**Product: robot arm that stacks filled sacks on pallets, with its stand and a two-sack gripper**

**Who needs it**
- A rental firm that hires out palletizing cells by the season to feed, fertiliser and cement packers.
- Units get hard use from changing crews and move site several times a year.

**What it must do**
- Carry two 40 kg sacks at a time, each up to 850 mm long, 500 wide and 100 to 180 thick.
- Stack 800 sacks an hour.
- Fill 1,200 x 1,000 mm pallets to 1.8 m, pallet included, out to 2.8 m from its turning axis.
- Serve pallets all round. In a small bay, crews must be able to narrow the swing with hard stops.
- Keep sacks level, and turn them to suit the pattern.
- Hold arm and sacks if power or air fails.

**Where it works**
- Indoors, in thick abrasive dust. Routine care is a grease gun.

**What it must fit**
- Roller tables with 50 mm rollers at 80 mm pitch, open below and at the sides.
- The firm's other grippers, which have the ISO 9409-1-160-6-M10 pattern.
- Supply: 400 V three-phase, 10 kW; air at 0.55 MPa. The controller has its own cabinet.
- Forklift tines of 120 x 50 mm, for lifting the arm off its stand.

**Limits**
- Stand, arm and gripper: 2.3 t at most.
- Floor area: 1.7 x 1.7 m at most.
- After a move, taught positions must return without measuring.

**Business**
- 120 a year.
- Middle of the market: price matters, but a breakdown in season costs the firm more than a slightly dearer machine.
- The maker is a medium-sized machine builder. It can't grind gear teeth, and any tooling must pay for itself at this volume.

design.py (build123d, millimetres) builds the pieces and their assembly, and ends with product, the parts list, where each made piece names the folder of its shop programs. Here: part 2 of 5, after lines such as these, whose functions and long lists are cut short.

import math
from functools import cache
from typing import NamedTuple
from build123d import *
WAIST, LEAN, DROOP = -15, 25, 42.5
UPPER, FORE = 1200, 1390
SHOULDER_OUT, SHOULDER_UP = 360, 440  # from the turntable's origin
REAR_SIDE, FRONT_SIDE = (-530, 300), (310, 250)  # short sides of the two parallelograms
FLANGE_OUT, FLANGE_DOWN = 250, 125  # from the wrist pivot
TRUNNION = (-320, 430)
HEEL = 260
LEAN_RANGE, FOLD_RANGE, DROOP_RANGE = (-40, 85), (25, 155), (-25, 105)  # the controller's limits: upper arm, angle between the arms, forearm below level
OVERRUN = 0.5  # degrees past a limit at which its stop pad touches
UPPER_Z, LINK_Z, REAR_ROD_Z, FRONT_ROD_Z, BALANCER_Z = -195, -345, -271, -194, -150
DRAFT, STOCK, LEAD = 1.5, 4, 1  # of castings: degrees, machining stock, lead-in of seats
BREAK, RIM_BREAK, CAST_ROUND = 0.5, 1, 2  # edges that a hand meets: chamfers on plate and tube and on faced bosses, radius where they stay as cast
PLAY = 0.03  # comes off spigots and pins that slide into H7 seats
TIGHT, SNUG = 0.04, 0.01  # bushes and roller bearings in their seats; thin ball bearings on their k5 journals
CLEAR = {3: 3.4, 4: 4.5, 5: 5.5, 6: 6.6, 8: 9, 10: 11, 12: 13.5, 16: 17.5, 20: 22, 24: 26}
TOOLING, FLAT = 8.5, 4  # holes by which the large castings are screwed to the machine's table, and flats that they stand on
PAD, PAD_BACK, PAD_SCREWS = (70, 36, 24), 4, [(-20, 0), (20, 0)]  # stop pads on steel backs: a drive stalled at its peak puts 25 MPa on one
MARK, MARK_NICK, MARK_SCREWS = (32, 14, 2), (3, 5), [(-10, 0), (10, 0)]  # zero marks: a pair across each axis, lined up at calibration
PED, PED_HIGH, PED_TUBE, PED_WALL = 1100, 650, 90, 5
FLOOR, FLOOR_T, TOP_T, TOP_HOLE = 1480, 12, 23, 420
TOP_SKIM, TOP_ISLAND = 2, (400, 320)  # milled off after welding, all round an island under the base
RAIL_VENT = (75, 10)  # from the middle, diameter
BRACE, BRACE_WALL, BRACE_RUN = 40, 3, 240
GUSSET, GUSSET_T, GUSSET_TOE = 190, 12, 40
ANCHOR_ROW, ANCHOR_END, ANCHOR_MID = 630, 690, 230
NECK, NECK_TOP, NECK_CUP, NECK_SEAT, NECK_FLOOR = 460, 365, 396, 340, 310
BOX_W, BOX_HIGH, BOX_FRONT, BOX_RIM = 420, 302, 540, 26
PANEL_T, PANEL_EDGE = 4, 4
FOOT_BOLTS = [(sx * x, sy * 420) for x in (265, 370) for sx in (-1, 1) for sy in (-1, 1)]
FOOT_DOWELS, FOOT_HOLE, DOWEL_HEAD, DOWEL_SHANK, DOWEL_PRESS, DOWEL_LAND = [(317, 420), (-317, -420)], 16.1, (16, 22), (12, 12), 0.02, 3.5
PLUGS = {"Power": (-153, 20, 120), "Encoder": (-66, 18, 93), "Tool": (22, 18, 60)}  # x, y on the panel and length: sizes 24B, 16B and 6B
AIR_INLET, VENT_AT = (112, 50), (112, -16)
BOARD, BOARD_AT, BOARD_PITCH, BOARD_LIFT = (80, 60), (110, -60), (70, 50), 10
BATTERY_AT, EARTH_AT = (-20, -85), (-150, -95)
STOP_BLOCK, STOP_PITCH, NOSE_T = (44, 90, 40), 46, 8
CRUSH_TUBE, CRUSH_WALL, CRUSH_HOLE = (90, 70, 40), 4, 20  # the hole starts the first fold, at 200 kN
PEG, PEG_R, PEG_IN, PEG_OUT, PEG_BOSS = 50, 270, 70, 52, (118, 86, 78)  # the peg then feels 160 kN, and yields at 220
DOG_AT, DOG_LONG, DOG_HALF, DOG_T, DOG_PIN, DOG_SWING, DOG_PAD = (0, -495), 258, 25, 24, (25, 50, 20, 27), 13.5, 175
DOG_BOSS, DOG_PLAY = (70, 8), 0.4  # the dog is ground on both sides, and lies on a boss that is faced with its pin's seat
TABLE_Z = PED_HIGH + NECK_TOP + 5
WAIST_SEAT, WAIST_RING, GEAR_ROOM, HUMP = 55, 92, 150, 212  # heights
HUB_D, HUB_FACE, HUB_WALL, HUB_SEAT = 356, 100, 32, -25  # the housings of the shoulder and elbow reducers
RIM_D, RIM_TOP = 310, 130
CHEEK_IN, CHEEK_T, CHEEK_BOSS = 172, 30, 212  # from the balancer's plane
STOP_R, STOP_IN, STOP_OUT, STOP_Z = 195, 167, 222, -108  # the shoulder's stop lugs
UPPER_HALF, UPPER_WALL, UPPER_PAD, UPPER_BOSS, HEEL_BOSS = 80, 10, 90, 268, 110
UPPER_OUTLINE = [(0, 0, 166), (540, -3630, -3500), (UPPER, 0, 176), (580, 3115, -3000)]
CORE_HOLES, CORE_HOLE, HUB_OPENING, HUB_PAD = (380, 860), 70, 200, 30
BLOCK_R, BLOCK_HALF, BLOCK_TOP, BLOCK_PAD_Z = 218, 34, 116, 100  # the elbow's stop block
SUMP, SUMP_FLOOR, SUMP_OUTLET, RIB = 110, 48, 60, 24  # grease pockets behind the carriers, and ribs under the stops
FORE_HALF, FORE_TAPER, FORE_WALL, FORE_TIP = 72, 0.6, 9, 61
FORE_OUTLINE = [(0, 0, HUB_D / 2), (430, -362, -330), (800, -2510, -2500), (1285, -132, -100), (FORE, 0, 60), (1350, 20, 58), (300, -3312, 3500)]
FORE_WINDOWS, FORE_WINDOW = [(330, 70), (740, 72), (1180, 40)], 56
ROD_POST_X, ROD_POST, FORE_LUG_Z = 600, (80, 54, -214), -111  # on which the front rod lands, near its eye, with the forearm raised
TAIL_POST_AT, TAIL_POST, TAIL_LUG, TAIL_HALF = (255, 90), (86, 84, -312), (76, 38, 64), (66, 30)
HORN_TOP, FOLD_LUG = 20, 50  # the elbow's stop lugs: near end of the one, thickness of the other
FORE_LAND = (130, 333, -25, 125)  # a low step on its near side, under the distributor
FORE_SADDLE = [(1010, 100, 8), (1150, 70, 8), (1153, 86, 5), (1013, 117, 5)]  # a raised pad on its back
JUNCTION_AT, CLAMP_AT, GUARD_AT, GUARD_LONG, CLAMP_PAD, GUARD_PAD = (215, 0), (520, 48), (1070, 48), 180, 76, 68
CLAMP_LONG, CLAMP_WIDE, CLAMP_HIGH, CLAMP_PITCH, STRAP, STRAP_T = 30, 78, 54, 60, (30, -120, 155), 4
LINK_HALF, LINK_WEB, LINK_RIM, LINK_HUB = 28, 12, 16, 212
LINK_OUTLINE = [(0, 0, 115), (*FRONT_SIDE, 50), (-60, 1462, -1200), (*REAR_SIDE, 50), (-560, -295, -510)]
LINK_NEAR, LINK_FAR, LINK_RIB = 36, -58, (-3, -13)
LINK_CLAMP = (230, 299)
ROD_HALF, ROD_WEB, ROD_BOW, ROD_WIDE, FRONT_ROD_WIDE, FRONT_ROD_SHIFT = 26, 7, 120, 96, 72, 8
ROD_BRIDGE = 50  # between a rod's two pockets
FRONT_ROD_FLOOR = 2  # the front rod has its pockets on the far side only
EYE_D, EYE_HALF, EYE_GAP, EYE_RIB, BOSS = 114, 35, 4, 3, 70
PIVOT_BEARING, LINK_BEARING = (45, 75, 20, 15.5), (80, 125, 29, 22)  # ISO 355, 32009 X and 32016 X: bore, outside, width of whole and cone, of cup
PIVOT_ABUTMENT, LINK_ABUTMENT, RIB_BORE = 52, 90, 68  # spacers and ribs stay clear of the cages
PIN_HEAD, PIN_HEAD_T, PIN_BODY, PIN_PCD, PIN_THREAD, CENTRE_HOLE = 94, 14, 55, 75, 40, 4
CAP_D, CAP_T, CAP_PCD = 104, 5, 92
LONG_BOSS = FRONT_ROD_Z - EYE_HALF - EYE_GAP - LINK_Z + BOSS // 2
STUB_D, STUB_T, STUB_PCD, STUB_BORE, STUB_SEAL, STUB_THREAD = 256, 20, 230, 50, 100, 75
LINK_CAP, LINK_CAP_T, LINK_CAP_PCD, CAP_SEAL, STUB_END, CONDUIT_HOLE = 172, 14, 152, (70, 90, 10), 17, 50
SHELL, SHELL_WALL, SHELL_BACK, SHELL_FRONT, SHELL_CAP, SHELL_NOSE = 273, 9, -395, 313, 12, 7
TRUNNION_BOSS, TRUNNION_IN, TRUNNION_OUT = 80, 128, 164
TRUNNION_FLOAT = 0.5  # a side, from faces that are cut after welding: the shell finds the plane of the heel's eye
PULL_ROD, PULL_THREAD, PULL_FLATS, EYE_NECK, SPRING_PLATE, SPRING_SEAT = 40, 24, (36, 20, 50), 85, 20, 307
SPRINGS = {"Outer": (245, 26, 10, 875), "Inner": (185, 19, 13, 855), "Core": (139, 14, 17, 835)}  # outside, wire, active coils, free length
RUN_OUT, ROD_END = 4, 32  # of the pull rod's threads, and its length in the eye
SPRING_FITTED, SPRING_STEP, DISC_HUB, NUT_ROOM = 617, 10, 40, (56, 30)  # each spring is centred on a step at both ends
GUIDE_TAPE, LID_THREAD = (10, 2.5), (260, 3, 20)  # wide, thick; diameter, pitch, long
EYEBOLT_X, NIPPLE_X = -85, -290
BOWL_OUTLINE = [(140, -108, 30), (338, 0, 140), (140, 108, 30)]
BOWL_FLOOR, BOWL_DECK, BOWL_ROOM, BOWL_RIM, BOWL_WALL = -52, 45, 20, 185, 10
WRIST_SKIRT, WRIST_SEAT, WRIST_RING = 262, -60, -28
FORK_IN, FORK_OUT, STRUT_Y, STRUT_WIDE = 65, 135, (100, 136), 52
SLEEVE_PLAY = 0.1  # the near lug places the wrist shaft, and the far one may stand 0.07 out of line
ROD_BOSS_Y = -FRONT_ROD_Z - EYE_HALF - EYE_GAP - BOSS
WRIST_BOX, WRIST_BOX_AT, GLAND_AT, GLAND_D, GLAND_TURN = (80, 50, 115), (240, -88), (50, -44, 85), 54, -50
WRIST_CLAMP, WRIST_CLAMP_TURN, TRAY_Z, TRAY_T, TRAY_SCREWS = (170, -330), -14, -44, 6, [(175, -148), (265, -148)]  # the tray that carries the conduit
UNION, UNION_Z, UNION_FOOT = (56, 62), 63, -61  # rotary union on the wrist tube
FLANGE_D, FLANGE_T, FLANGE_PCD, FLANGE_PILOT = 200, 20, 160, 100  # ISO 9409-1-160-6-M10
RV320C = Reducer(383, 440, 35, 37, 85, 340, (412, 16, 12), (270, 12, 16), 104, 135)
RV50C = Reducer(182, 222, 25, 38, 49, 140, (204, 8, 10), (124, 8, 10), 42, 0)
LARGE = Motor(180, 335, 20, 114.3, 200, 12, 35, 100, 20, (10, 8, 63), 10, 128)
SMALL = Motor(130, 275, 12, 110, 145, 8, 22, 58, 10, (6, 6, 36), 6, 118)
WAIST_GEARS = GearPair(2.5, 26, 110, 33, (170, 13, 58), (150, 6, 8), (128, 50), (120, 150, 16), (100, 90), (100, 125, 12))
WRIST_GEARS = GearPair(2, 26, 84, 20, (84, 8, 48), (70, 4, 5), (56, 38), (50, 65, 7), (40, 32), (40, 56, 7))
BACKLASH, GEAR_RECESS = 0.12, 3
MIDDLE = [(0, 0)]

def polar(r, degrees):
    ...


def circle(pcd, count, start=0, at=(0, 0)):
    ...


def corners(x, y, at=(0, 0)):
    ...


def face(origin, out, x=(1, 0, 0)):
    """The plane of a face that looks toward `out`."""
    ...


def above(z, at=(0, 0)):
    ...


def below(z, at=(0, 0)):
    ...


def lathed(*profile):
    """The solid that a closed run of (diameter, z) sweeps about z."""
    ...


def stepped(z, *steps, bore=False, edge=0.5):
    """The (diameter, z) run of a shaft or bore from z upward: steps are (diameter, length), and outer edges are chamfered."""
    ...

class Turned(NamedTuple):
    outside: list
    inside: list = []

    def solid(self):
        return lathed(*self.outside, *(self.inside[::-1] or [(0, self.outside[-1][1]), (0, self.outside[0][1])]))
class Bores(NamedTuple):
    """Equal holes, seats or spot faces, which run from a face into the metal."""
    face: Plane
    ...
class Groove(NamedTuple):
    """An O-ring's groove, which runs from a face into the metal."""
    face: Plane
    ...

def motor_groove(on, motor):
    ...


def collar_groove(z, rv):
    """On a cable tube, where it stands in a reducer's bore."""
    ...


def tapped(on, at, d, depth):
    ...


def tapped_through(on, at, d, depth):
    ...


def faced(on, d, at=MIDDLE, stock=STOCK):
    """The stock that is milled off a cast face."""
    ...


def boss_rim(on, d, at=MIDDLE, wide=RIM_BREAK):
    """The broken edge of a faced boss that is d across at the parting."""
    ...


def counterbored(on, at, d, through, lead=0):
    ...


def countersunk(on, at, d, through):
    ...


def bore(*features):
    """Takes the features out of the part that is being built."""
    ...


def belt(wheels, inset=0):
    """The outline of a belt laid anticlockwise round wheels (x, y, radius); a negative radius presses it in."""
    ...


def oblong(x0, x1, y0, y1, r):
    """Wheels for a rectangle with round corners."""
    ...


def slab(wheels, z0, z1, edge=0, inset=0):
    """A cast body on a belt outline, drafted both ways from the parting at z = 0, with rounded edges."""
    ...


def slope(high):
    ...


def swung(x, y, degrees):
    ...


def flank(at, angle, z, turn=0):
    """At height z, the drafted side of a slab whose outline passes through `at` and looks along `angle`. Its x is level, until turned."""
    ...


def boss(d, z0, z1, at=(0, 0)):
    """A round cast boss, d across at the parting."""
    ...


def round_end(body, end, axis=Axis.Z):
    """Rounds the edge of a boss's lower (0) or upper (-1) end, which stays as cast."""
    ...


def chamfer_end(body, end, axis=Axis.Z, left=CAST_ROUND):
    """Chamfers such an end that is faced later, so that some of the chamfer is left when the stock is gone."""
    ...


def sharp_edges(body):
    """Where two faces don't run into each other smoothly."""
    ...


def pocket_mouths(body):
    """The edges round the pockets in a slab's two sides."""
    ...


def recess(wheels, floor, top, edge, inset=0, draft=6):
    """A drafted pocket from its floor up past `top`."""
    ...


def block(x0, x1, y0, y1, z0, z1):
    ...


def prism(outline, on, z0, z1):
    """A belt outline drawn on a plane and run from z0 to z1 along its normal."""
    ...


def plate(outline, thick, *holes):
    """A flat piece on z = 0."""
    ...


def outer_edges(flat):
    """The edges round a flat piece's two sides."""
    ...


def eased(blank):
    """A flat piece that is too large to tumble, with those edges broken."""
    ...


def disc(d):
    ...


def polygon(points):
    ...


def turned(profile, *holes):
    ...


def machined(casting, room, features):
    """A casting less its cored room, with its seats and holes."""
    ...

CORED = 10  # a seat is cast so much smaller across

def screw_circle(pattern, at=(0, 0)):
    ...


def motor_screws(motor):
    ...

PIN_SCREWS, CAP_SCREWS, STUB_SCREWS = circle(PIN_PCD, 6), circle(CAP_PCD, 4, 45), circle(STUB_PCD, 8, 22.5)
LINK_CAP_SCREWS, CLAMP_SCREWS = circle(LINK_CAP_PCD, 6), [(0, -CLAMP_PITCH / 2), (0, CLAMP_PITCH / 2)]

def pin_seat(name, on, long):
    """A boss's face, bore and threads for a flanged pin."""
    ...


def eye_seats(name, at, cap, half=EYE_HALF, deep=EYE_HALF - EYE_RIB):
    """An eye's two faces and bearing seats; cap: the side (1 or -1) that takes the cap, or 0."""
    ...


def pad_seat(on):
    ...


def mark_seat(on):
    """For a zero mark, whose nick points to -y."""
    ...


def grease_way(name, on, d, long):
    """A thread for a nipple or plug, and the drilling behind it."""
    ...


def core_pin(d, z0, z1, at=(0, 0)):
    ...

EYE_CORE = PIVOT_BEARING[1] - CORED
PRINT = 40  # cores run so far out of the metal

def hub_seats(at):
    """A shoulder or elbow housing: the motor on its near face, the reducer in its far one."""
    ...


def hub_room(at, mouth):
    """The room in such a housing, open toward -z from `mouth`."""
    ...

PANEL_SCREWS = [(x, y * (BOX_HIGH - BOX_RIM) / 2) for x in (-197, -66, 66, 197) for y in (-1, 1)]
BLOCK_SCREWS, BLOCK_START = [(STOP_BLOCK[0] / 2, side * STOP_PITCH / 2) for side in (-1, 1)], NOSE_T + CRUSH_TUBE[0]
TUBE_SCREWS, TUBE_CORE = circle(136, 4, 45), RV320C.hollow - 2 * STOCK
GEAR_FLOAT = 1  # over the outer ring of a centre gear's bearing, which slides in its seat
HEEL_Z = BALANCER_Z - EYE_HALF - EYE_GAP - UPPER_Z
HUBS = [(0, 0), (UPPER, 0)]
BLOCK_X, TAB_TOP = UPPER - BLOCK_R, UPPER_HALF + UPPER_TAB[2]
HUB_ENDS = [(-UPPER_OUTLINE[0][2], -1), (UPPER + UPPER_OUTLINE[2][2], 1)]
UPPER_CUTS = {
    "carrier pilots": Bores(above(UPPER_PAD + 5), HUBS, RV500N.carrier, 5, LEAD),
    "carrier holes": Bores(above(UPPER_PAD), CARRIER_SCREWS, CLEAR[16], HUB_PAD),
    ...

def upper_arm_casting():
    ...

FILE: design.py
@cache
def upper_arm_room():
    inner, opening = UPPER_HALF - UPPER_WALL, HUB_OPENING - CORED
    with BuildPart() as part:
        add(slab(UPPER_OUTLINE, -inner, inner, 10, UPPER_WALL))
        for hub in HUBS:
            pad = UPPER_PAD - HUB_PAD - 2
            add(Pos(*hub) * lathed((0, pad), (220, pad), (270, inner + 1), (0, inner + 1)), mode=Mode.SUBTRACT)
            add(Pos(*hub) * lathed((0, -64), (256, -64), (280, -inner - 1), (0, -inner - 1)), mode=Mode.SUBTRACT)
            add(core_pin(opening, -UPPER_PAD - PRINT, 0, hub))
        floor = SUMP_FLOOR - UPPER_WALL
        for hub, (end, _) in zip(HUBS, HUB_ENDS):
            add([core_pin(SUMP + 2 * UPPER_WALL, floor, inner, hub), block(*sorted((hub[0], end)), -RIB / 2, RIB / 2, floor + 4, inner + 2)], mode=Mode.SUBTRACT)
        add(block(BLOCK_X - RIB / 2, BLOCK_X + RIB / 2, -200, 200, floor + 4, UPPER_HALF), mode=Mode.SUBTRACT)
        add([core_pin(CORE_HOLE, 0, UPPER_HALF + PRINT, (x, 0)) for x in CORE_HOLES])
    return [part.part, core_pin(PIN_BODY - CORED, HEEL_Z - BOSS - PRINT, HEEL_Z + PRINT, (0, HEEL))]


def make_upper_arm():
    return machined(upper_arm_casting(), upper_arm_room(), UPPER_CUTS)


# ================================================================ forearm
GUARD_SCREWS, END_CLAMP_AT = corners(GUARD_LONG / 2 - 20, 36), (GUARD_AT[0] + (GUARD_LONG + CLAMP_LONG) / 2 + 1, GUARD_AT[1])
TIP_SEAT = EYE_HALF - EYE_RIB
FOLD_STOP, OPEN_STOP = OVERRUN - FOLD_RANGE[0], -OVERRUN - FOLD_RANGE[1]  # where the upper arm's block lies as a pad touches
OPEN_PAD_Z, HUB_NIB = FORE_LUG_Z + PAD[1] / 2, HUB_D / 2 + 5
LUG_FACE = BLOCK_HALF + PAD[2] - slope(UPPER_Z)


def post_top(droop):
    """The face of the post on whose pad the front rod lands at this droop."""
    return swung(*FRONT_SIDE, droop)[1] + FRONT_ROD_SHIFT - FRONT_ROD_WIDE / 2 - PAD[2] + slope(FRONT_ROD_Z)


POST_TOP = post_top(DROOP_RANGE[0] - OVERRUN)
FORE_PADS = [flank(swung(BLOCK_R, -LUG_FACE, OPEN_STOP), OPEN_STOP + 90, OPEN_PAD_Z), flank((ROD_POST_X, POST_TOP), 90, FRONT_ROD_Z), flank(TAIL_POST_AT, -90, TAIL_POST[2] + PAD[1] / 2)]
FORE_CUTS = {
    **{f"pad {k + 1}": pad_seat(on) for k, on in enumerate(FORE_PADS)},
    **grease_way("tip grease", face((FORE + FORE_OUTLINE[4][2], 0, 0), (1, 0, 0), (0, 1, 0)), 8, 30),
    "mark": mark_seat(flank((0, -HUB_NIB), -90, MARK[1] / 2 - FORE_HALF)),
    **hub_seats((0, 0)),
    **eye_seats("tip", (FORE, 0), 0, FORE_TIP, TIP_SEAT),
    "clamp screws": tapped_through(above(CLAMP_PAD), [(x + a, y + b) for a, b in (JUNCTION_AT, CLAMP_AT) for x, y in CLAMP_SCREWS], 6, 24),
    "guard screws": tapped_through(above(GUARD_PAD, GUARD_AT), GUARD_SCREWS, 6, 24),
    "end clamp screws": tapped_through(above(GUARD_PAD, END_CLAMP_AT), CLAMP_SCREWS, 6, 24),
    "tooling": Bores(above(FORE_HALF), [(351, 104), (381, 104), (545, 125), (655, 118), (1255, 35)], TOOLING, 2 * FORE_HALF),
}


def forearm_beam(inset, edge):
    """The forearm's bowed box section, which thins toward the wrist."""
    half, fall = FORE_HALF - inset, math.tan(math.radians(FORE_TAPER))
    with BuildPart() as part:
        with BuildSketch(Plane.XZ):
            Polygon(*[(x, side * (half - x * fall)) for x, side in ((-300, -1), (1500, -1), (1500, 1), (-300, 1))], align=None)
        extrude(amount=300, both=True)
        add(slab(FORE_OUTLINE, -90, 90, 0, inset), mode=Mode.INTERSECT)
        sides = part.faces().filter_by(GeomType.PLANE).sort_by(SortBy.AREA)[-2:]
        fillet(sides[0].edges() + sides[1].edges(), edge)
    return part.part


@cache
def forearm_casting():
    with BuildPart() as part:
        add(forearm_beam(0, 16))
        add(lathed((0, 0), (HUB_D - 30, 0), (HUB_D - 34, FORE_HALF - 12), (RIM_D - 26, HUB_FACE + STOCK), (0, HUB_FACE + STOCK)))
        add(boss(EYE_D - 8, -FORE_TIP - STOCK, FORE_TIP + STOCK, (FORE, 0)))
        add(slab(oblong(*FORE_LAND, 8), -1, FORE_HALF))
        add([slab(oblong(x - 20, x + 20, y - 42, y + 42, 8), -1, CLAMP_PAD) for x, y in (JUNCTION_AT, CLAMP_AT)])
        x, y = GUARD_SCREWS[0]
        add([Pos(*GUARD_AT) * slab(oblong(*ends, -y - 11, y + 11, 8), -1, GUARD_PAD) for ends in ((-x - 14, 14 - x), (x - 14, GUARD_LONG / 2 + CLAMP_LONG + 3))])
        add([slab(oblong(-20, 20, -HUB_NIB, 14 - HUB_NIB, 4), -FORE_HALF, 10), slab(FORE_SADDLE, -40, 40)])
        # The elbow's two stop lugs, and the posts for the front rod and the link's tail
        near, far, y = BLOCK_R - PAD[0] / 2, BLOCK_R + PAD[0] / 2, -LUG_FACE - 8
        add(Rot(0, 0, FOLD_STOP) * slab(oblong(near, far, LUG_FACE, LUG_FACE + FOLD_LUG, 8), FORE_LUG_Z, 1))
        horn = [(far - 6, y, 8), (STOP_IN + 1, y, 8), (0, 0, -STOP_IN - 1), (*polar(STOP_IN + 11, -56), 8), (far - 6, y - 24, 8)]
        add(Rot(0, 0, OPEN_STOP) * slab(horn, FORE_LUG_Z, HORN_TOP))
        wide, thick, tip = ROD_POST
        add(Pos(ROD_POST_X, POST_TOP) * slab(oblong(-wide / 2, wide / 2, -thick, 0, 8), tip, 1))
        wide, thick, tip = TAIL_POST
        add(Pos(*TAIL_POST_AT) * slab(oblong(-wide / 2, wide / 2, 0, thick, 12), tip, 1))
    return part.part


@cache
def forearm_room():
    with BuildPart() as part:
        add(forearm_beam(FORE_WALL, 8))
        add([core_pin(HUB_D + 4, -100, 100), block(1300, 1500, -100, 200, -100, 100)], mode=Mode.SUBTRACT)
        add([Pos(ROD_POST_X, 0) * block(-RIB / 2, RIB / 2, -200, 200, -100, 0), Pos(*TAIL_POST_AT) * block(-RIB / 2, RIB / 2, -100, 200, -100, 100)], mode=Mode.SUBTRACT)  # webs behind the posts
        add([core_pin(FORE_WINDOW, -FORE_HALF - PRINT, 0, at) for at in FORE_WINDOWS])
    return [part.part, hub_room((0, 0), -FORE_HALF - PRINT), core_pin(EYE_CORE, -FORE_TIP - PRINT, FORE_TIP + PRINT, (FORE, 0))]


def make_forearm():
    return machined(forearm_casting(), forearm_room(), FORE_CUTS)


# ================================================================ elbow link and levelling rods
LOWERED, LINK_NIPPLE = -DROOP_RANGE[1] - OVERRUN, -55
TAIL_R, TAIL_FACE = TAIL_POST_AT[0], TAIL_POST_AT[1] + slope(LINK_Z) - 2 * PAD[2]
TAIL_PAD = flank(swung(TAIL_R, TAIL_FACE, LOWERED), LOWERED + 90, TAIL_LUG[2] - PAD[1] / 2)
LINK_CUTS = {
    "pad": pad_seat(TAIL_PAD),
    "near face": faced(above(LINK_NEAR), LINK_HUB + 4),
    "near seat": Bores(above(LINK_NEAR), MIDDLE, LINK_BEARING[1] - TIGHT, LINK_NEAR - LINK_RIB[0], LEAD),
    "far face": faced(below(LINK_FAR), LINK_HUB + 4),
    "far seat": Bores(below(LINK_FAR), MIDDLE, LINK_BEARING[1] - TIGHT, LINK_RIB[1] - LINK_FAR, LEAD),
    "cap screws": tapped(below(LINK_FAR), LINK_CAP_SCREWS, 6, 14),
    **grease_way("grease", face((*polar(LINK_OUTLINE[0][2], LINK_NIPPLE), sum(LINK_RIB) / 2), (*polar(1, LINK_NIPPLE), 0), (0, 0, 1)), 8, 60),
    "clamp": tapped(flank(LINK_CLAMP, 90, -17, 90), CLAMP_SCREWS, 6, 14),
    **pin_seat("rear", below(-BOSS / 2, REAR_SIDE), BOSS),
    **pin_seat("front", below(-BOSS / 2, FRONT_SIDE), LONG_BOSS),
    "near rim": boss_rim(above(LINK_NEAR), LINK_HUB),
    "far rim": boss_rim(below(LINK_FAR), LINK_HUB),
    "pin rims": boss_rim(below(-BOSS / 2), EYE_D, [(x, -y) for x, y in (REAR_SIDE, FRONT_SIDE)], BREAK),
    "tooling": Bores(above(LINK_WEB), [(-330, 232), (-110, 130), (170, 195)], TOOLING, 2 * LINK_WEB),
}


@cache
def link_casting():
    with BuildPart() as part:
        add(slab(LINK_OUTLINE, -LINK_HALF, LINK_HALF, 5))
        pocket = recess(LINK_OUTLINE, LINK_WEB, LINK_HALF, 6, LINK_RIM)
        add([pocket, pocket.mirror(Plane.XY)], mode=Mode.SUBTRACT)
        fillet(pocket_mouths(part), CAST_ROUND)
        add(Pos(*LINK_CLAMP) * slab(oblong(-42, 42, -28, 0, 6), -LINK_HALF - 6, LINK_HALF - 6))
        wide, thick, top = TAIL_LUG  # the tail, behind the upper arm
        lug = oblong(TAIL_R - wide / 2, TAIL_R + wide / 2, TAIL_FACE - thick, TAIL_FACE, 8)
        tail = [(0, 0, TAIL_HALF[0]), (TAIL_R, TAIL_FACE - thick / 2, TAIL_HALF[1])]
        add([Rot(0, 0, LOWERED) * body for body in (slab(tail, 2 - LINK_HALF, LINK_HALF - 4, 5), slab(lug, -LINK_HALF, top))])
        add(boss(LINK_HUB, LINK_FAR - STOCK, LINK_NEAR + STOCK))
        add([round_end(boss(EYE_D, -BOSS / 2 - STOCK, long - BOSS / 2, at), -1) for at, long in ((REAR_SIDE, BOSS), (FRONT_SIDE, LONG_BOSS))])
    return part.part


def link_room():
    pins = [core_pin(PIN_BODY - CORED, -BOSS / 2 - PRINT, long - BOSS / 2 + PRINT, at) for at, long in ((REAR_SIDE, BOSS), (FRONT_SIDE, LONG_BOSS))]
    return [core_pin(LINK_BEARING[1] - CORED, LINK_FAR - PRINT, LINK_NEAR + PRINT), *pins]


def make_elbow_link():
    return machined(link_casting(), link_room(), LINK_CUTS)


def bowed(r, half):
    """Wheels for the rear rod's bow."""
    return [(0, 0, r), (UPPER / 2, ROD_BOW - half - 1150, -1150), (UPPER, 0, r), (UPPER / 2, ROD_BOW + half - 1250, 1250)]


def bowed_pocket(side, half=30, r=1290, sweep=20.5):
    """Wheels for a pocket that follows one half of the bow."""
    centre, first = (UPPER / 2, ROD_BOW - r), math.degrees((ROD_BRIDGE / 2 + half) / r)
    left, right = sorted((90 - side * first, 90 - side * sweep), reverse=True)
    def wheel(reach, angle, size):
        return (*circle(2 * reach, 1, angle, centre)[0], size)
    middle, under, over = (left + right) / 2, 1150, 1100
    return [wheel(r, left, half), wheel(r - half - under, middle, -under), wheel(r, right, half), wheel(r + half - over, middle, over)]


def rod_casting(long, outline, pockets, floor, both_sides):
    with BuildPart() as part:
        add(slab(outline, -ROD_HALF, ROD_HALF, 8))
        for pocket in pockets:
            hollow = recess(pocket, floor, ROD_HALF, 6)
            add([hollow.mirror(Plane.XY)] + [hollow] * both_sides, mode=Mode.SUBTRACT)
        fillet(pocket_mouths(part), CAST_ROUND)
        add([boss(EYE_D, -EYE_HALF - STOCK, EYE_HALF + STOCK, (x, 0)) for x in (0, long)])
    return part.part


def eye_cores(*xs):
    return [core_pin(EYE_CORE, -EYE_HALF - PRINT, EYE_HALF + PRINT, (x, 0)) for x in xs]


def rod_end(name, x, cap):
    rims = {f"{name} near rim": boss_rim(above(EYE_HALF, (x, 0)), EYE_D), f"{name} far rim": boss_rim(below(-EYE_HALF, (x, 0)), EYE_D)}
    return eye_seats(name, (x, 0), cap) | rims


REAR_ROD_CUTS = {**rod_end("foot", 0, -1), **rod_end("head", UPPER, 1),
                 "tooling": Bores(above(ROD_WEB), [(190, 51), (UPPER / 2 - 70, ROD_BOW - 2), (UPPER - 190, 51)], TOOLING, 2 * ROD_WEB)}
FRONT_ROD_CUTS = {**rod_end("head", 0, 1), **rod_end("foot", FORE, -1),
                  "tooling": Bores(above(ROD_HALF), [(x, FRONT_ROD_SHIFT) for x in (190, FORE / 2 + 60, FORE - 190)], TOOLING, ROD_HALF + FRONT_ROD_FLOOR)}


@cache
def rear_rod_casting():
    return rod_casting(UPPER, bowed(ROD_WIDE / 2 + 2, ROD_WIDE / 2), [bowed_pocket(side) for side in (-1, 1)], ROD_WEB, True)


@cache
def front_rod_casting():
    y, half = FRONT_ROD_SHIFT, FRONT_ROD_WIDE / 2
    outline = [(0, 0, 52), (190, y - half - 400, -400), (FORE - 190, y - half - 400, -400), (FORE, 0, 52), (FORE - 190, y + half + 400, -400), (190, y + half + 400, -400)]
    inner = (FORE - ROD_BRIDGE) / 2 - 20
    return rod_casting(FORE, outline, [[(150, y, 20), (inner, y, 20)], [(FORE - inner, y, 20), (FORE - 150, y, 20)]], FRONT_ROD_FLOOR, False)


def make_rear_rod():
    return machined(rear_rod_casting(), eye_cores(0, UPPER), REAR_ROD_CUTS)


def make_front_rod():
    return machined(front_rod_casting(), eye_cores(0, FORE), FRONT_ROD_CUTS)


# The balancer's eye: x runs from the pin back along the pull rod.
NECK_FACE, NECK_HALF = face((EYE_NECK, 0, 0), (1, 0, 0), (0, 1, 0)), 24
ROD_EYE_CUTS = {**eye_seats("eye", (0, 0), 1), "neck": faced(NECK_FACE, 80), "thread": tapped(NECK_FACE, MIDDLE, PULL_THREAD, ROD_END + 3),
                "relief": Bores(NECK_FACE, MIDDLE, PULL_THREAD + 1, RUN_OUT + 1), "set screw": tapped_through(above(NECK_HALF), [(EYE_NECK - 22, 0)], 8, NECK_HALF - 8)}


@cache
def rod_eye_casting():
    with BuildPart() as part:
        add(boss(EYE_D, -EYE_HALF - STOCK, EYE_HALF + STOCK))
        add(slab([(0, 0, 45), (EYE_NECK + STOCK - 6, -18, 6), (EYE_NECK + STOCK - 6, 18, 6)], -NECK_HALF, NECK_HALF))
    return part.part


def make_rod_eye():
    return machined(rod_eye_casting(), eye_cores(0), ROD_EYE_CUTS)


# ================================================================ wrist housing: origin on its pivot, z up, y away from the motors' side
FLANGE_AT, WRIST_MOTOR_AT = (FLANGE_OUT, 0), (FLANGE_OUT + WRIST_GEARS.centres, 0)
WRIST_BOX_SCREWS = [(WRIST_BOX_AT[0] + x, WRIST_BOX_AT[1] + 5) for x in (-50, 50)]
WRIST_GREASE = [(142, 86), (452, 0)]
UNION_SCREW, WRIST_NIB = [(FLANGE_OUT + UNION_FOOT, 0)], FLANGE_OUT - WRIST_SKIRT / 2 - 6
DECK_BOSSES, MOTOR_PAD = [(168, WRIST_MOTOR_AT), (86, FLANGE_AT), *[(22, at) for at in WRIST_BOX_SCREWS + UNION_SCREW]], (65, 65)
SKIRT_END = 2 - FLANGE_DOWN


def sideways(y, way, at=(0, 0)):
    return face((at[0], y, at[1]), (0, way, 0))

WRIST_CUTS = {
    "skirt": faced(below(SKIRT_END, FLANGE_AT), WRIST_SKIRT + 8),
    "reducer face": faced(below(WRIST_SEAT, FLANGE_AT), RV50C.flange + 4),
    "reducer pilot": Bores(below(WRIST_SEAT, FLANGE_AT), MIDDLE, RV50C.pilot, WRIST_RING - WRIST_SEAT + 1, LEAD),
    "reducer screws": tapped(below(WRIST_SEAT, FLANGE_AT), screw_circle(RV50C.case_screws), 10, 18),
    "gear bearing": Bores(below(BOWL_ROOM, FLANGE_AT), MIDDLE, WRIST_GEARS.bearing[1] + PLAY, 10 + GEAR_FLOAT, LEAD),
    "motor face": faced(above(BOWL_DECK, WRIST_MOTOR_AT), 184),
    "seal face": faced(above(BOWL_DECK, FLANGE_AT), 90),
    "spigot": Bores(above(BOWL_DECK, WRIST_MOTOR_AT), MIDDLE, SMALL.spigot, BOWL_DECK - BOWL_ROOM + 1, LEAD),
    "motor screws": tapped(above(BOWL_DECK, WRIST_MOTOR_AT), motor_screws(SMALL), SMALL.screw, 16),
    "groove": motor_groove(above(BOWL_DECK, WRIST_MOTOR_AT), SMALL),
    "seal": Bores(above(BOWL_DECK, FLANGE_AT), MIDDLE, WRIST_GEARS.seal[1], WRIST_GEARS.seal[2], LEAD),
    "box screws": tapped(above(BOWL_DECK - 3), WRIST_BOX_SCREWS, 6, 11),
    "union screw": tapped(above(BOWL_DECK - 3), UNION_SCREW, 6, 11),
    "tray screws": tapped(below(TRAY_Z), [(x, -y) for x, y in TRAY_SCREWS], 6, 14),
    "mark": mark_seat(flank((WRIST_NIB, 0), 180, SKIRT_END + 9)),
    "grease": tapped_through(above(BOWL_DECK - 3), WRIST_GREASE, 8, BOWL_WALL),
    "drains": tapped_through(below(BOWL_FLOOR), [(x, -y) for x, y in WRIST_GREASE], 8, BOWL_WALL),
    **pin_seat("near fork", sideways(-FORK_OUT, -1), BOSS),
    "far fork face": faced(sideways(FORK_OUT, 1), EYE_D + 4),
    "far fork bore": Bores(sideways(FORK_OUT, 1), MIDDLE, PIN_BODY, BOSS + 1, LEAD),
    **pin_seat("rod boss", sideways(ROD_BOSS_Y, -1, FRONT_SIDE), BOSS),
    "upright tooling": Bores(above(50), [(82, -120)], TOOLING, 100),
    "level tooling": Bores(sideways(STRUT_Y[0], -1), [(120, 124), (210, 195), (315, 150)], TOOLING, 40),
}


@cache
def wrist_casting():
    along = face((0, 0, 0), (0, -1, 0))
    with BuildPart() as part:
        bowl = slab(BOWL_OUTLINE, BOWL_FLOOR, BOWL_RIM + 10)
        add(bowl.fillet(24, bowl.faces().sort_by(Axis.Z)[0].edges()))
        rim = [(60, 58, 10), (270, 148, 100), (520, 235, 10), (520, 300, 10), (60, 300, 10)]
        add(prism(rim, along, -200, 200), mode=Mode.SUBTRACT)
        add(recess(BOWL_OUTLINE, BOWL_DECK - 3, BOWL_RIM + 10, 4, 13, DRAFT), mode=Mode.SUBTRACT)
        fillet([edge for edge in sharp_edges(part.part) if edge.center().Z > BOWL_DECK], CAST_ROUND)
        pad = Pos(*WRIST_MOTOR_AT) * slab(oblong(-MOTOR_PAD[0], MOTOR_PAD[0], -MOTOR_PAD[1], MOTOR_PAD[1], 12), -1, BOWL_DECK + STOCK)
        add([pad, boss(DECK_BOSSES[1][0], 0, BOWL_DECK + STOCK, FLANGE_AT)])
        skirt = lathed((0, SKIRT_END - STOCK), (WRIST_SKIRT - 2, SKIRT_END - STOCK), (WRIST_SKIRT + 2, -70), (WRIST_SKIRT + 8, -20), (0, -20))
        add(Pos(*FLANGE_AT) * chamfer_end(skirt, 0, left=RIM_BREAK))
        loft([Pos(FLANGE_OUT, 0, SKIRT_END + 8) * disc(WRIST_SKIRT - 24), Pos(FLANGE_OUT + 52, 0, BOWL_FLOOR + 6) * disc(WRIST_SKIRT - 10)], ruled=True)  # blends the skirt into the bowl's nose
        add(slab(oblong(WRIST_NIB, WRIST_NIB + 22, -22, 22, 5), SKIRT_END + 1, 1))  # seat of the zero mark
        add([slab(oblong(x - 12, x + 12, y - 12, y + 50, 8), TRAY_Z, 4) for x, y in TRAY_SCREWS])
        for side in (-1, 1):
            web = slab(oblong(0, 150, *sorted((side * 104, side * 134)), 6), -44, 44, 4)
            lug = slab(oblong(-70, 70, *sorted((side * FORK_IN, side * (FORK_OUT + STOCK))), 6), -60, 60) & prism([(-0.5, 0, 54), (0.5, 0, 54)], along, -200, 200)
            add([web, lug])
        x, z = FRONT_SIDE
        strut = prism([(0, 30, STRUT_WIDE / 2), (x - 15, z + 12, STRUT_WIDE / 2)], along, -STRUT_Y[1], -STRUT_Y[0])
        post = prism([(x, 30, 34), (x + 5, z, 28)], along, -STRUT_Y[1] + 2, -STRUT_Y[0] - 8)
        add([strut.fillet(6, [e for f in strut.faces().filter_by(Axis.Y) for e in f.edges()]), post])
        rod_boss = chamfer_end(Solid.make_cylinder(EYE_D / 2, BOSS + STOCK, sideways(ROD_BOSS_Y - STOCK, 1, FRONT_SIDE)), 0, Axis.Y)
        add(round_end(rod_boss, -1, Axis.Y) & block(0, 500, 0, 500, 0, z + EYE_D / 2 - FLAT))
    return part.part


@cache
def wrist_room():
    skirt, ring, pilot = WRIST_SKIRT - 2 * BOWL_WALL - 2, WRIST_SEAT - STOCK, RV50C.pilot - CORED
    with BuildPart() as part:
        add(slab(BOWL_OUTLINE, BOWL_FLOOR + BOWL_WALL, BOWL_DECK - 3 - BOWL_WALL, 14, BOWL_WALL + 2))
        add([core_pin(WRIST_SKIRT - 6, BOWL_FLOOR, WRIST_RING, FLANGE_AT), *[core_pin(d, BOWL_ROOM, BOWL_DECK, at) for d, at in DECK_BOSSES]], mode=Mode.SUBTRACT)
        add(Pos(*FLANGE_AT) * lathed((0, SKIRT_END - PRINT), (skirt, SKIRT_END - PRINT), (skirt, ring - 4), (skirt - 8, ring), (pilot, ring), (pilot, 0),
                                     (56, 0), (56, 33), (48, 35), (48, BOWL_DECK + PRINT), (0, BOWL_DECK + PRINT)))
        add(core_pin(SMALL.spigot - CORED, 0, BOWL_DECK + PRINT, WRIST_MOTOR_AT))
    pins = [Solid.make_cylinder((PIN_BODY - CORED) / 2, long, sideways(y, 1, at)) for y, long, at in
            ((-FORK_OUT - PRINT, 2 * (FORK_OUT + PRINT), (0, 0)), (ROD_BOSS_Y - 20, BOSS + 40, FRONT_SIDE))]
    return [part.part, *pins]


def make_wrist_housing():
    return machined(wrist_casting(), wrist_room(), WRIST_CUTS)


# ================================================================ pedestal
RAIL = PED - 2 * PED_TUBE
LEG = PED_HIGH - TOP_T - FLOOR_T
BRACE_LONG = BRACE_RUN * math.sqrt(2)
ANCHORS = [(sx * x, sy * ANCHOR_ROW) for x in (ANCHOR_MID, ANCHOR_END) for sx in (-1, 1) for sy in (-1, 1)]
TOP_THREADS = tapped_through(above(TOP_T), FOOT_BOLTS, 20, TOP_T)
TOP_DOWELS, TOP_TOOLING = Bores(above(TOP_T), FOOT_DOWELS, DOWEL_SHANK[0], TOP_T), Bores(above(TOP_T + TOP_SKIM), corners(350, 270), TOOLING, TOP_T + TOP_SKIM)
TOP_WINDOW = Bores(below(0), MIDDLE, TOP_HOLE, TOP_T, BREAK)
RAIL_HOLE = Bores(face((RAIL_VENT[0], -PED_TUBE / 2, 0), (0, -1, 0)), MIDDLE, RAIL_VENT[1], PED_WALL)


def box_tube(long, wide, high, wall):
    with BuildPart() as part:
        with BuildSketch(Plane.YZ):
            RectangleRounded(wide, high, 1.5 * wall)
            RectangleRounded(wide - 2 * wall, high - 2 * wall, 0.5 * wall, mode=Mode.SUBTRACT)
        extrude(amount=long / 2, both=True)
    return part.part


def make_leg():
    return box_tube(LEG, PED_TUBE, PED_TUBE, PED_WALL)


def make_rail():
    return built([box_tube(RAIL, PED_TUBE, PED_TUBE, PED_WALL)], [], RAIL_HOLE)


def make_brace():
    with BuildPart() as part:
        add(box_tube(BRACE_LONG + 2 * BRACE, BRACE, BRACE, BRACE_WALL))
        for side in (-1, 1):
            split(bisect_by=Plane((side * BRACE_LONG / 2, 0, 0), z_dir=(-side, 1, 0)))
    return part.part


def make_gusset():
    return plate(polygon([(0, 0), (GUSSET, 0), (GUSSET, GUSSET_TOE), (GUSSET_TOE, GUSSET + 5), (0, GUSSET + 5)]), GUSSET_T)


def floor_outline():
    window = belt(oblong(-RAIL / 2 + 10, RAIL / 2 - 10, -RAIL / 2 + 10, RAIL / 2 - 10, 20))
    return belt(oblong(-FLOOR / 2, FLOOR / 2, -FLOOR / 2, FLOOR / 2, 10)) - window


def make_floor_plate():
    with BuildPart() as part:
        extrude(floor_outline(), FLOOR_T, dir=(0, 0, 1))
        chamfer(part.faces().sort_by(Axis.Z)[-1].edges(), BREAK)
        bore(Bores(above(FLOOR_T), ANCHORS, CLEAR[20], FLOOR_T))
    return part.part


def top_outline():
    return belt(oblong(-PED / 2, PED / 2, -PED / 2, PED / 2, 8)) - disc(TOP_HOLE)


def make_top_plate():
    with BuildPart() as part:
        extrude(top_outline(), TOP_T, dir=(0, 0, 1))
        chamfer(outer_edges(part), BREAK)
        extrude(polygon(corners(*TOP_ISLAND)) - disc(TOP_HOLE), TOP_T + TOP_SKIM, dir=(0, 0, 1))
        bore(TOP_THREADS, TOP_DOWELS, TOP_TOOLING, TOP_WINDOW)
    return part.part


# ================================================================ connector panel, battery board, zero mark, waist stop
def plug_screws(x, y, long):
    return corners(16, long / 2 + 5, (x, y))


PANEL_THREADS = [tapped_through(above(PANEL_T), [xy for plug in PLUGS.values() for xy in plug_screws(*plug)], 4, PANEL_T),
                 tapped_through(above(PANEL_T, BATTERY_AT), [(-42, 0), (42, 0)], 4, PANEL_T), tapped_through(above(PANEL_T), [EARTH_AT], 4, PANEL_T)]
PANEL_HOLES = Bores(above(PANEL_T), PANEL_SCREWS, CLEAR[6], PANEL_T)
VENT_THREAD = tapped_through(above(PANEL_T), [VENT_AT], 8, PANEL_T)
BOARD_SCREWS = corners(BOARD_PITCH[0] / 2, BOARD_PITCH[1] / 2)
STANDOFF_HOLES = Bores(above(PANEL_T, BOARD_AT), BOARD_SCREWS, 4.2, PANEL_T)


def connector_blank():
    x, y = BOX_W / 2 - PANEL_EDGE / 2, BOX_HIGH / 2 - PANEL_EDGE
    windows = [belt(oblong(a - 17, a + 17, b - long / 2 + 3, b + long / 2 - 3, 2)) for a, b, long in PLUGS.values()]
    holes = PANEL_HOLES, Bores(above(PANEL_T), [AIR_INLET], 17, PANEL_T)
    return plate(belt(oblong(-x, x, -y, y, 6)).cut(*windows), PANEL_T, *holes, STANDOFF_HOLES, VENT_THREAD, *PANEL_THREADS)


def make_connector_plate():
    return eased(connector_blank())


def make_battery_board():
    x, y = BOARD[0] / 2, BOARD[1] / 2
    return plate(polygon(corners(x, y)), 1.6, Bores(above(1.6), BOARD_SCREWS, 3.2, 1.6))


BLOCK_HOLES = counterbored(above(STOP_BLOCK[2]), BLOCK_SCREWS, 20, STOP_BLOCK[2])
FOLD_HOLE = Bores(above(CRUSH_TUBE[2] / 2), [(-CRUSH_TUBE[0] / 4, 0)], CRUSH_HOLE, CRUSH_TUBE[2])
DOG_HOLE = Bores(above(DOG_T), MIDDLE, DOG_PIN[0] + 0.3, DOG_T)
STOP_PEG = Turned(stepped(-PEG_IN, (PEG + TIGHT, PEG_IN + PEG_OUT), edge=1.5))


def make_zero_mark():
    (long, wide, thick), (gap, deep) = MARK, MARK_NICK
    outline = corners(long / 2, wide / 2)
    nick = [(-gap / 2, -wide / 2), (0, deep - wide / 2), (gap / 2, -wide / 2)]
    return plate(polygon(outline[:3] + nick + outline[3:]), thick, Bores(above(thick), MARK_SCREWS, CLEAR[3], thick))


def make_stop_block():
    with BuildPart() as part:
        Box(*STOP_BLOCK, align=(Align.MIN, Align.CENTER, Align.MIN))
        bore(*BLOCK_HOLES)
    return part.part


def make_crush_tube():
    return built([box_tube(*CRUSH_TUBE, CRUSH_WALL)], [], FOLD_HOLE)


def make_stop_nose():
    _, x, y = (size / 2 for size in CRUSH_TUBE)
    return plate(belt(oblong(-x, x, -y, y, 1.5 * CRUSH_WALL)), NOSE_T)


def make_stop_dog():
    side = [(DOG_HALF + 40, 45, -40), (DOG_HALF - 4, DOG_LONG - 4, 4)]
    return plate(belt([(0, 0, DOG_BOSS[0] / 2), *side, *[(-x, y, r) for x, y, r in side[::-1]]]), DOG_T, DOG_HOLE)


def make_stop_peg():
    return turned(STOP_PEG)


# ================================================================ gears, cable tubes, tool flange
def toothed(module, teeth, z0, z1):
    """A spur gear with 20 degree involute teeth, one of them on +x."""
    pitch = module * teeth / 2
    base, tip, root = pitch * math.cos(math.radians(20)), pitch + module, pitch - 1.25 * module
    def half(r):
        roll = math.acos(min(base / r, 1))
        return math.degrees((math.pi * module / 2 - BACKLASH) / (2 * pitch) + math.tan(math.radians(20)) - math.radians(20) - math.tan(roll) + roll)
    radii = [max(base, root) + (tip - max(base, root)) * (k / 4) ** 1.5 for k in range(5)]
    edges = []
    for k in range(teeth):
        mid, step = 360 * k / teeth, 360 / teeth
        rise, fall = ([polar(r, mid + side * half(r)) for r in radii[::-side]] for side in (-1, 1))
        gap = [polar(root, mid + half(radii[0])), polar(root, mid + step / 2), polar(root, mid + step - half(radii[0]))]
        edges += [Edge.make_spline(rise), Edge.make_three_point_arc(rise[-1], polar(tip, mid), fall[0]), Edge.make_spline(fall), Edge.make_three_point_arc(*gap)]
        if base > root:
            edges += [Edge.make_line(fall[-1], gap[0]), Edge.make_line(gap[-1], polar(base, mid + step - half(base)))]
    return Solid.extrude(Pos(0, 0, z0) * Face(Wire(edges)), (0, 0, z1 - z0))


def wheel_blank(pair):
    (hub, seat), tip = pair.hub, pair.module * (pair.wheel + 2)
    outside = [(tip, 0), (tip, pair.wide), (hub, pair.wide)] + stepped(pair.wide, (hub, seat - pair.wide), (pair.journal, pair.bearing[2] + 1))[2:]
    return Turned(outside, stepped(0, (pair.sleeve[0], GEAR_RECESS), (pair.tube[0] + 3, seat + pair.bearing[2] + 1 - GEAR_RECESS), bore=True))


def wheel_holes(pair):
    return countersunk(above(pair.wide), screw_circle(pair.screws), pair.screws[2], pair.wide)


def centre_gear(pair):
    blank = wheel_blank(pair)
    with BuildPart() as part:
        add(toothed(pair.module, pair.wheel, 0, pair.wide))
        add(lathed((0, pair.wide), *blank.outside[2:], (0, blank.outside[-1][1])))
        add(lathed(*blank.inside, (0, blank.inside[-1][1]), (0, 0)), mode=Mode.SUBTRACT)
        bore(wheel_holes(pair))
    return part.part


def pinion_long(motor):
    return motor.shaft_long - motor.collar + 4


def pinion_blank(pair, motor):
    tip, wide, hub, long = pair.module * (pair.pinion + 2), pair.wide + 4, motor.shaft + 18, pinion_long(motor)
    return Turned([(tip, 0), (tip, wide), (hub, wide), (hub, long - 1), (hub - 2, long)], stepped(0, (motor.shaft, long), bore=True))


def keyway_to(motor):
    return motor.shaft / 2 + motor.key[1] * 0.4 + 0.3  # DIN 6885


def pinion(pair, motor):
    blank, wide = pinion_blank(pair, motor), motor.key[0]
    with BuildPart() as part:
        add(toothed(pair.module, pair.pinion, 0, pair.wide + 4))
        add(blank.solid() & block(-50, 50, -50, 50, pair.wide + 4, 200))
        add(lathed(*blank.inside, (0, pinion_long(motor)), (0, 0)), mode=Mode.SUBTRACT)
        add(block(0, keyway_to(motor), -wide / 2, wide / 2, 0, pinion_long(motor)), mode=Mode.SUBTRACT)
    return part.part


def washer_thick(motor):
    return motor.end_screw / 2 + 3


def washer_hole(motor):
    return countersunk(above(washer_thick(motor)), MIDDLE, motor.end_screw, washer_thick(motor))


def end_washer(motor):
    return plate(disc(motor.shaft + 11), washer_thick(motor), washer_hole(motor))


def make_waist_gear():
    return centre_gear(WAIST_GEARS)


def make_wrist_gear():
    return centre_gear(WRIST_GEARS)


def make_waist_pinion():
    return pinion(WAIST_GEARS, LARGE)


def make_wrist_pinion():
    return pinion(WRIST_GEARS, SMALL)


def make_waist_washer():
    return end_washer(LARGE)


def make_wrist_washer():
    return end_washer(SMALL)


# Its flange's seat sets the waist tube upright, and is faced after welding: the seal's track then runs within 0.2 of the axis
TUBE_FLANGE_T, WAIST_COLLAR, WRIST_COLLAR = 8, (RV320C.hollow - 0.2, 50), (RV50C.hollow - 0.5, 16)
WAIST_GROOVE, WRIST_GROOVE = collar_groove(44, RV320C), collar_groove(18, RV50C)
WAIST_TUBE_LONG = TABLE_Z - PED_HIGH + HUMP + 3 - NECK_FLOOR
WAIST_TUBE = Turned(stepped(-TUBE_FLANGE_T - 4, (WAIST_COLLAR[0], 4 + TUBE_FLANGE_T + WAIST_COLLAR[1]), (WAIST_GEARS.tube[0], WAIST_TUBE_LONG - WAIST_COLLAR[1]), edge=1),
                    stepped(-TUBE_FLANGE_T - 4, (WAIST_GEARS.tube[1], 4 + TUBE_FLANGE_T + WAIST_TUBE_LONG), bore=True, edge=1))
TUBE_HOLES = Bores(below(0), TUBE_SCREWS, CLEAR[6], TUBE_FLANGE_T)
FLANGE_FLOOR, FLANGE_SEAT = 6, FLANGE_DOWN + WRIST_SEAT - RV50C.out
TUBE_HEAD = (48, 3)  # sunk into the recess's floor, so that a gripper's spigot has the full depth
TUBE_SEAT = FLANGE_FLOOR + TUBE_HEAD[1]
WRIST_TUBE_LONG = FLANGE_DOWN + UNION_Z - TUBE_SEAT
WRIST_TUBE = Turned(stepped(-3, TUBE_HEAD, (RV50C.hollow + TIGHT, FLANGE_SEAT - TUBE_SEAT), WRIST_COLLAR,
                            (WRIST_GEARS.tube[0], WRIST_TUBE_LONG - FLANGE_SEAT + TUBE_SEAT - WRIST_COLLAR[1])),
                    stepped(-3, (WRIST_GEARS.tube[1], 3 + WRIST_TUBE_LONG), bore=True))
TOOL_FLANGE = Turned(stepped(0, (FLANGE_D, FLANGE_T), edge=1),
                     stepped(0, (FLANGE_PILOT, FLANGE_FLOOR), (TUBE_HEAD[0] + 0.2, TUBE_HEAD[1]), (RV50C.hollow, FLANGE_SEAT - TUBE_SEAT), (RV50C.carrier, FLANGE_T - FLANGE_SEAT), bore=True))
TOOL_SCREWS, TOOL_DOWEL, DOWEL = circle(FLANGE_PCD, 6), [polar(FLANGE_PCD / 2, 30)], (10, 24)
FLANGE_HOLES = [countersunk(below(0), screw_circle(RV50C.carrier_screws), 10, FLANGE_SEAT), tapped_through(below(0), TOOL_SCREWS, 10, FLANGE_T), Bores(below(0), TOOL_DOWEL, 10, FLANGE_T)]


def make_waist_tube():
    return turned(WAIST_TUBE, WAIST_GROOVE)


def make_tube_flange():
    return plate(disc(160) - disc(WAIST_COLLAR[0] + 0.4), TUBE_FLANGE_T, TUBE_HOLES)


def make_wrist_tube():
    return turned(WRIST_TUBE, WRIST_GROOVE)


def make_tool_flange():
    return turned(TOOL_FLANGE, *FLANGE_HOLES)


# ================================================================ pins, caps and covers. A pin's z = 0 is under its head.
CONE_AT = EYE_HALF - EYE_RIB - PIVOT_BEARING[2] + EYE_GAP  # from a boss to the first bearing
PAIR = 2 * (PIVOT_BEARING[2] + EYE_RIB)
PIN_HOLES = counterbored(below(-PIN_HEAD_T), PIN_SCREWS, 8, PIN_HEAD_T, BREAK)
SLEEVE_LONG = FORK_OUT + 2 - (FORE_TIP - TIP_SEAT + PIVOT_BEARING[2])


def pin_profile(body, journal):
    return Turned(stepped(-PIN_HEAD_T, (PIN_HEAD, PIN_HEAD_T), (PIN_BODY - PLAY, body), (PIVOT_BEARING[0] - PLAY, journal - 3), (PIN_THREAD, 14), edge=1))


PIVOT_PIN, LONG_PIN = pin_profile(BOSS + CONE_AT, PAIR), pin_profile(LONG_BOSS + CONE_AT, PAIR)
WRIST_SHAFT = pin_profile(SLEEVE_LONG - 2, 2 * FORK_OUT + 4 - SLEEVE_LONG)
WRIST_SLEEVE = Turned(stepped(0, (PIN_BODY - SLEEVE_PLAY, SLEEVE_LONG)), stepped(0, (PIVOT_BEARING[0] + 0.02, SLEEVE_LONG), bore=True))
BUSH, BUSH_FLANGE = (45, 52, 22), 3  # of the trunnions
TRUNNION_PIN = Turned(stepped(-PIN_HEAD_T, (PIN_HEAD, PIN_HEAD_T), (PIN_BODY - PLAY, CHEEK_BOSS - TRUNNION_OUT - BUSH_FLANGE - TRUNNION_FLOAT), (BUSH[0] - 0.06, BUSH[2] + 1), edge=1))
STUB_PILOT, STUB_CONE = 6, UPPER_Z - UPPER_PAD - LINK_Z - LINK_RIB[0] - LINK_BEARING[2]
STUB_PAIR = 2 * LINK_BEARING[2] + LINK_RIB[0] - LINK_RIB[1]
ELBOW_STUB = Turned(stepped(-STUB_PILOT, (HUB_OPENING - PLAY, STUB_PILOT), (STUB_D, STUB_T), (STUB_SEAL, STUB_CONE - STUB_T), (LINK_BEARING[0] - PLAY, STUB_PAIR - 4), (STUB_THREAD, 18),
                            (CAP_SEAL[0], STUB_END), edge=1),
                    stepped(-STUB_PILOT, (STUB_BORE, STUB_PILOT + STUB_CONE + STUB_PAIR + 14 + STUB_END), bore=True, edge=1))
STUB_HOLES = Bores(above(STUB_T), STUB_SCREWS, CLEAR[10], STUB_T)
CAP_HOLES = countersunk(above(CAP_T), CAP_SCREWS, 5, CAP_T)
CAP_NIPPLE = tapped_through(above(CAP_T), MIDDLE, 8, CAP_T)
BUSH_MIDDLE = CHEEK_BOSS - TRUNNION_OUT - BUSH_FLANGE + BUSH[2] // 2
TRUNNION_GREASE = {**grease_way("nipple", below(-PIN_HEAD_T), 8, PIN_HEAD_T + BUSH_MIDDLE + 3), "cross": Bores(face((0, BUSH[0] / 2, BUSH_MIDDLE), (0, 1, 0)), MIDDLE, 4, BUSH[0])}
SEAL_CAP = Turned(stepped(-3, (LINK_BEARING[1] - TIGHT - PLAY, 3), (LINK_CAP, LINK_CAP_T)),
                  stepped(-3, (104, 3), (CAP_SEAL[0] + 6, LINK_CAP_T - CAP_SEAL[2]), CAP_SEAL[1:], bore=True))
SEAL_CAP_HOLES = Bores(above(LINK_CAP_T), LINK_CAP_SCREWS, CLEAR[6], LINK_CAP_T)
# The spacer between two cones is as long as the rib between their cups. At assembly it is ground to the gap that is gauged on its own pair,
# less 0.03, which is the preload once the locknut is home
SPACERS = {name: Turned(stepped(-long / 2, (outer, long)), stepped(-long / 2, (inner + 0.2, long), bore=True)) for name, inner, outer, long in
           (("Pivot", PIVOT_BEARING[0], PIVOT_ABUTMENT, 2 * EYE_RIB), ("Tip", PIVOT_BEARING[0], PIVOT_ABUTMENT, 2 * (FORE_TIP - TIP_SEAT)),
            ("Link", LINK_BEARING[0], LINK_ABUTMENT, LINK_RIB[0] - LINK_RIB[1]))}


def flanged_pin(profile, *holes):
    end = profile.outside[-1][1]
    with BuildPart() as part:
        add(profile.solid())
        add(lathed((0, end), (2 * CENTRE_HOLE * math.tan(math.radians(30)), end), (0, end - CENTRE_HOLE)), mode=Mode.SUBTRACT)
        bore(*PIN_HOLES, *holes)
    return part.part


def make_pivot_pin():
    return flanged_pin(PIVOT_PIN)


def make_long_pivot_pin():
    return flanged_pin(LONG_PIN)


def make_wrist_shaft():
    return flanged_pin(WRIST_SHAFT)


def make_wrist_sleeve():
    return turned(WRIST_SLEEVE)


def make_trunnion_pin():
    return flanged_pin(TRUNNION_PIN, *TRUNNION_GREASE.values())


def make_elbow_stub():
    return turned(ELBOW_STUB, STUB_HOLES)


def make_eye_cap():
    return plate(disc(CAP_D + 4), CAP_T, CAP_HOLES, CAP_NIPPLE)


def make_link_cap():
    return turned(SEAL_CAP, SEAL_CAP_HOLES)


def make_pivot_spacer():
    return turned(SPACERS["Pivot"])


def make_tip_spacer():
    return turned(SPACERS["Tip"])


def make_link_spacer():
    return turned(SPACERS["Link"])


def make_shoulder_cover():
    return plate(disc(STUB_D + 4) - disc(CONDUIT_HOLE), CAP_T, Bores(above(CAP_T), STUB_SCREWS, CLEAR[10], CAP_T))


# ================================================================ balancer: z runs toward the heel, x along the trunnions
SHELL_BORE = SHELL - 2 * SHELL_WALL
TRUNNION_FACES = [face((side * SHELL / 2, 0, 0), (side, 0, 0), (0, 0, 1)) for side in (1, -1)]
SHELL_CUTS = {
    **{f"trunnion {k + 1}": Bores(on, MIDDLE, TRUNNION_BOSS + 0.2, 2 * SHELL_WALL) for k, on in enumerate(TRUNNION_FACES)},
    "eyebolt": tapped_through(face((0, SHELL / 2, EYEBOLT_X), (0, 1, 0)), MIDDLE, 8, SHELL_WALL + 1),
    "nipple": tapped_through(face((0, -SHELL / 2, NIPPLE_X), (0, -1, 0)), MIDDLE, 8, SHELL_WALL + 1),
}
GUIDE_BUSH = (PULL_ROD, 50, 40)
OUTER_PILOT, INNER_PILOT, CORE_PILOT = (outer - 2 * wire - 2 for outer, wire, *_ in SPRINGS.values())
HEAD_AT, LID_RELIEF = SPRING_SEAT - len(SPRINGS) * SPRING_STEP, 5
# The lid screws into the shell, and holds the plunger in if the rod should part.
SHELL_LID = Turned(stepped(-CAP_T, (SHELL, CAP_T), LID_THREAD[::2], edge=1.5))
LID_HOLES = Bores(below(-CAP_T), circle(160, 2), 10, CAP_T + LID_THREAD[2])  # for a pin wrench, and to breathe


def shell_profile(thread):
    """The bored barrel. thread: the diameter at which the lid's thread is left."""
    d, pitch, long = LID_THREAD
    mouth = [(d + 1, LID_RELIEF), (thread, long + 2 - LID_RELIEF), (d - pitch, LID_RELIEF)]
    inside = stepped(SHELL_BACK, *mouth, (SHELL_BORE, SHELL_FRONT - SHELL_BACK - long - 2 - LID_RELIEF), bore=True)
    return Turned(stepped(SHELL_BACK, (SHELL, SHELL_FRONT - SHELL_BACK), edge=BREAK), list(dict.fromkeys(inside)))


SHELL_HEAD = Turned(stepped(HEAD_AT, (CORE_PILOT, SPRING_STEP), (INNER_PILOT, SPRING_STEP), (OUTER_PILOT, SPRING_STEP), (SHELL_BORE - 0.2, SHELL_FRONT - SPRING_SEAT), (SHELL, SHELL_CAP), (80, SHELL_NOSE), edge=1),
                    stepped(HEAD_AT, (GUIDE_BUSH[1], GUIDE_BUSH[2] + 1), (PULL_ROD + 1, SHELL_FRONT + SHELL_CAP + SHELL_NOSE - HEAD_AT - GUIDE_BUSH[2] - 1), bore=True))
TRUNNION_SOCKET = Turned(stepped(TRUNNION_IN, (TRUNNION_BOSS, TRUNNION_OUT - TRUNNION_IN), edge=1), stepped(TRUNNION_IN, (BUSH[1], TRUNNION_OUT - TRUNNION_IN), bore=True))
DISC_GRIP = SPRING_PLATE + DISC_HUB - NUT_ROOM[1]
SPRING_DISC = Turned(stepped(-SPRING_PLATE, (SHELL_BORE - 2, SPRING_PLATE), (OUTER_PILOT, SPRING_STEP), (INNER_PILOT, SPRING_STEP), (CORE_PILOT, DISC_HUB - 2 * SPRING_STEP), edge=1),
                     stepped(-SPRING_PLATE, NUT_ROOM, (PULL_THREAD + 0.1, DISC_GRIP), bore=True))
DISC_GROOVE = Groove(above((GUIDE_TAPE[0] - SPRING_PLATE) / 2), SHELL_BORE, SHELL_BORE - 2 * GUIDE_TAPE[1] - 0.1, GUIDE_TAPE[0])
DISC_HOLES = Bores(above(DISC_HUB), circle(82, 6), 16, SPRING_PLATE + DISC_HUB)  # let the air past, and take a pin wrench while the eye is tightened


def heel_from_trunnion(lean):
    x, y = polar(HEEL, 180 - lean)
    return Vector(SHOULDER_OUT + x - TRUNNION[0], SHOULDER_UP + y - TRUNNION[1])


PULL = heel_from_trunnion(LEAN)
PULL_LONG = round(PULL.length - EYE_NECK - (SPRING_SEAT - SPRING_FITTED) - DISC_HUB)
ROD_TAIL = DISC_GRIP + NUT_ROOM[1] - 1
PULL_PROFILE = Turned(stepped(-ROD_TAIL, (PULL_THREAD, ROD_TAIL), (PULL_ROD - 0.06, PULL_LONG), (PULL_THREAD, ROD_END), edge=1.5))
DISC_AT = PULL.length - EYE_NECK - PULL_LONG - DISC_HUB
SPRING_ENDS = {name: (DISC_AT + k * SPRING_STEP, SPRING_SEAT - k * SPRING_STEP) for k, name in enumerate(SPRINGS)}
SPRING_LONG = {name: seat - start for name, (start, seat) in SPRING_ENDS.items()}


def make_balancer_shell():
    return turned(shell_profile(LID_THREAD[0]), *SHELL_CUTS.values())


def make_balancer_head():
    return turned(SHELL_HEAD)


def make_balancer_lid():
    return turned(SHELL_LID, LID_HOLES)

def make_trunnion_socket():
    return turned(TRUNNION_SOCKET)


def make_spring_disc():
    return turned(SPRING_DISC, DISC_GROOVE, DISC_HOLES)
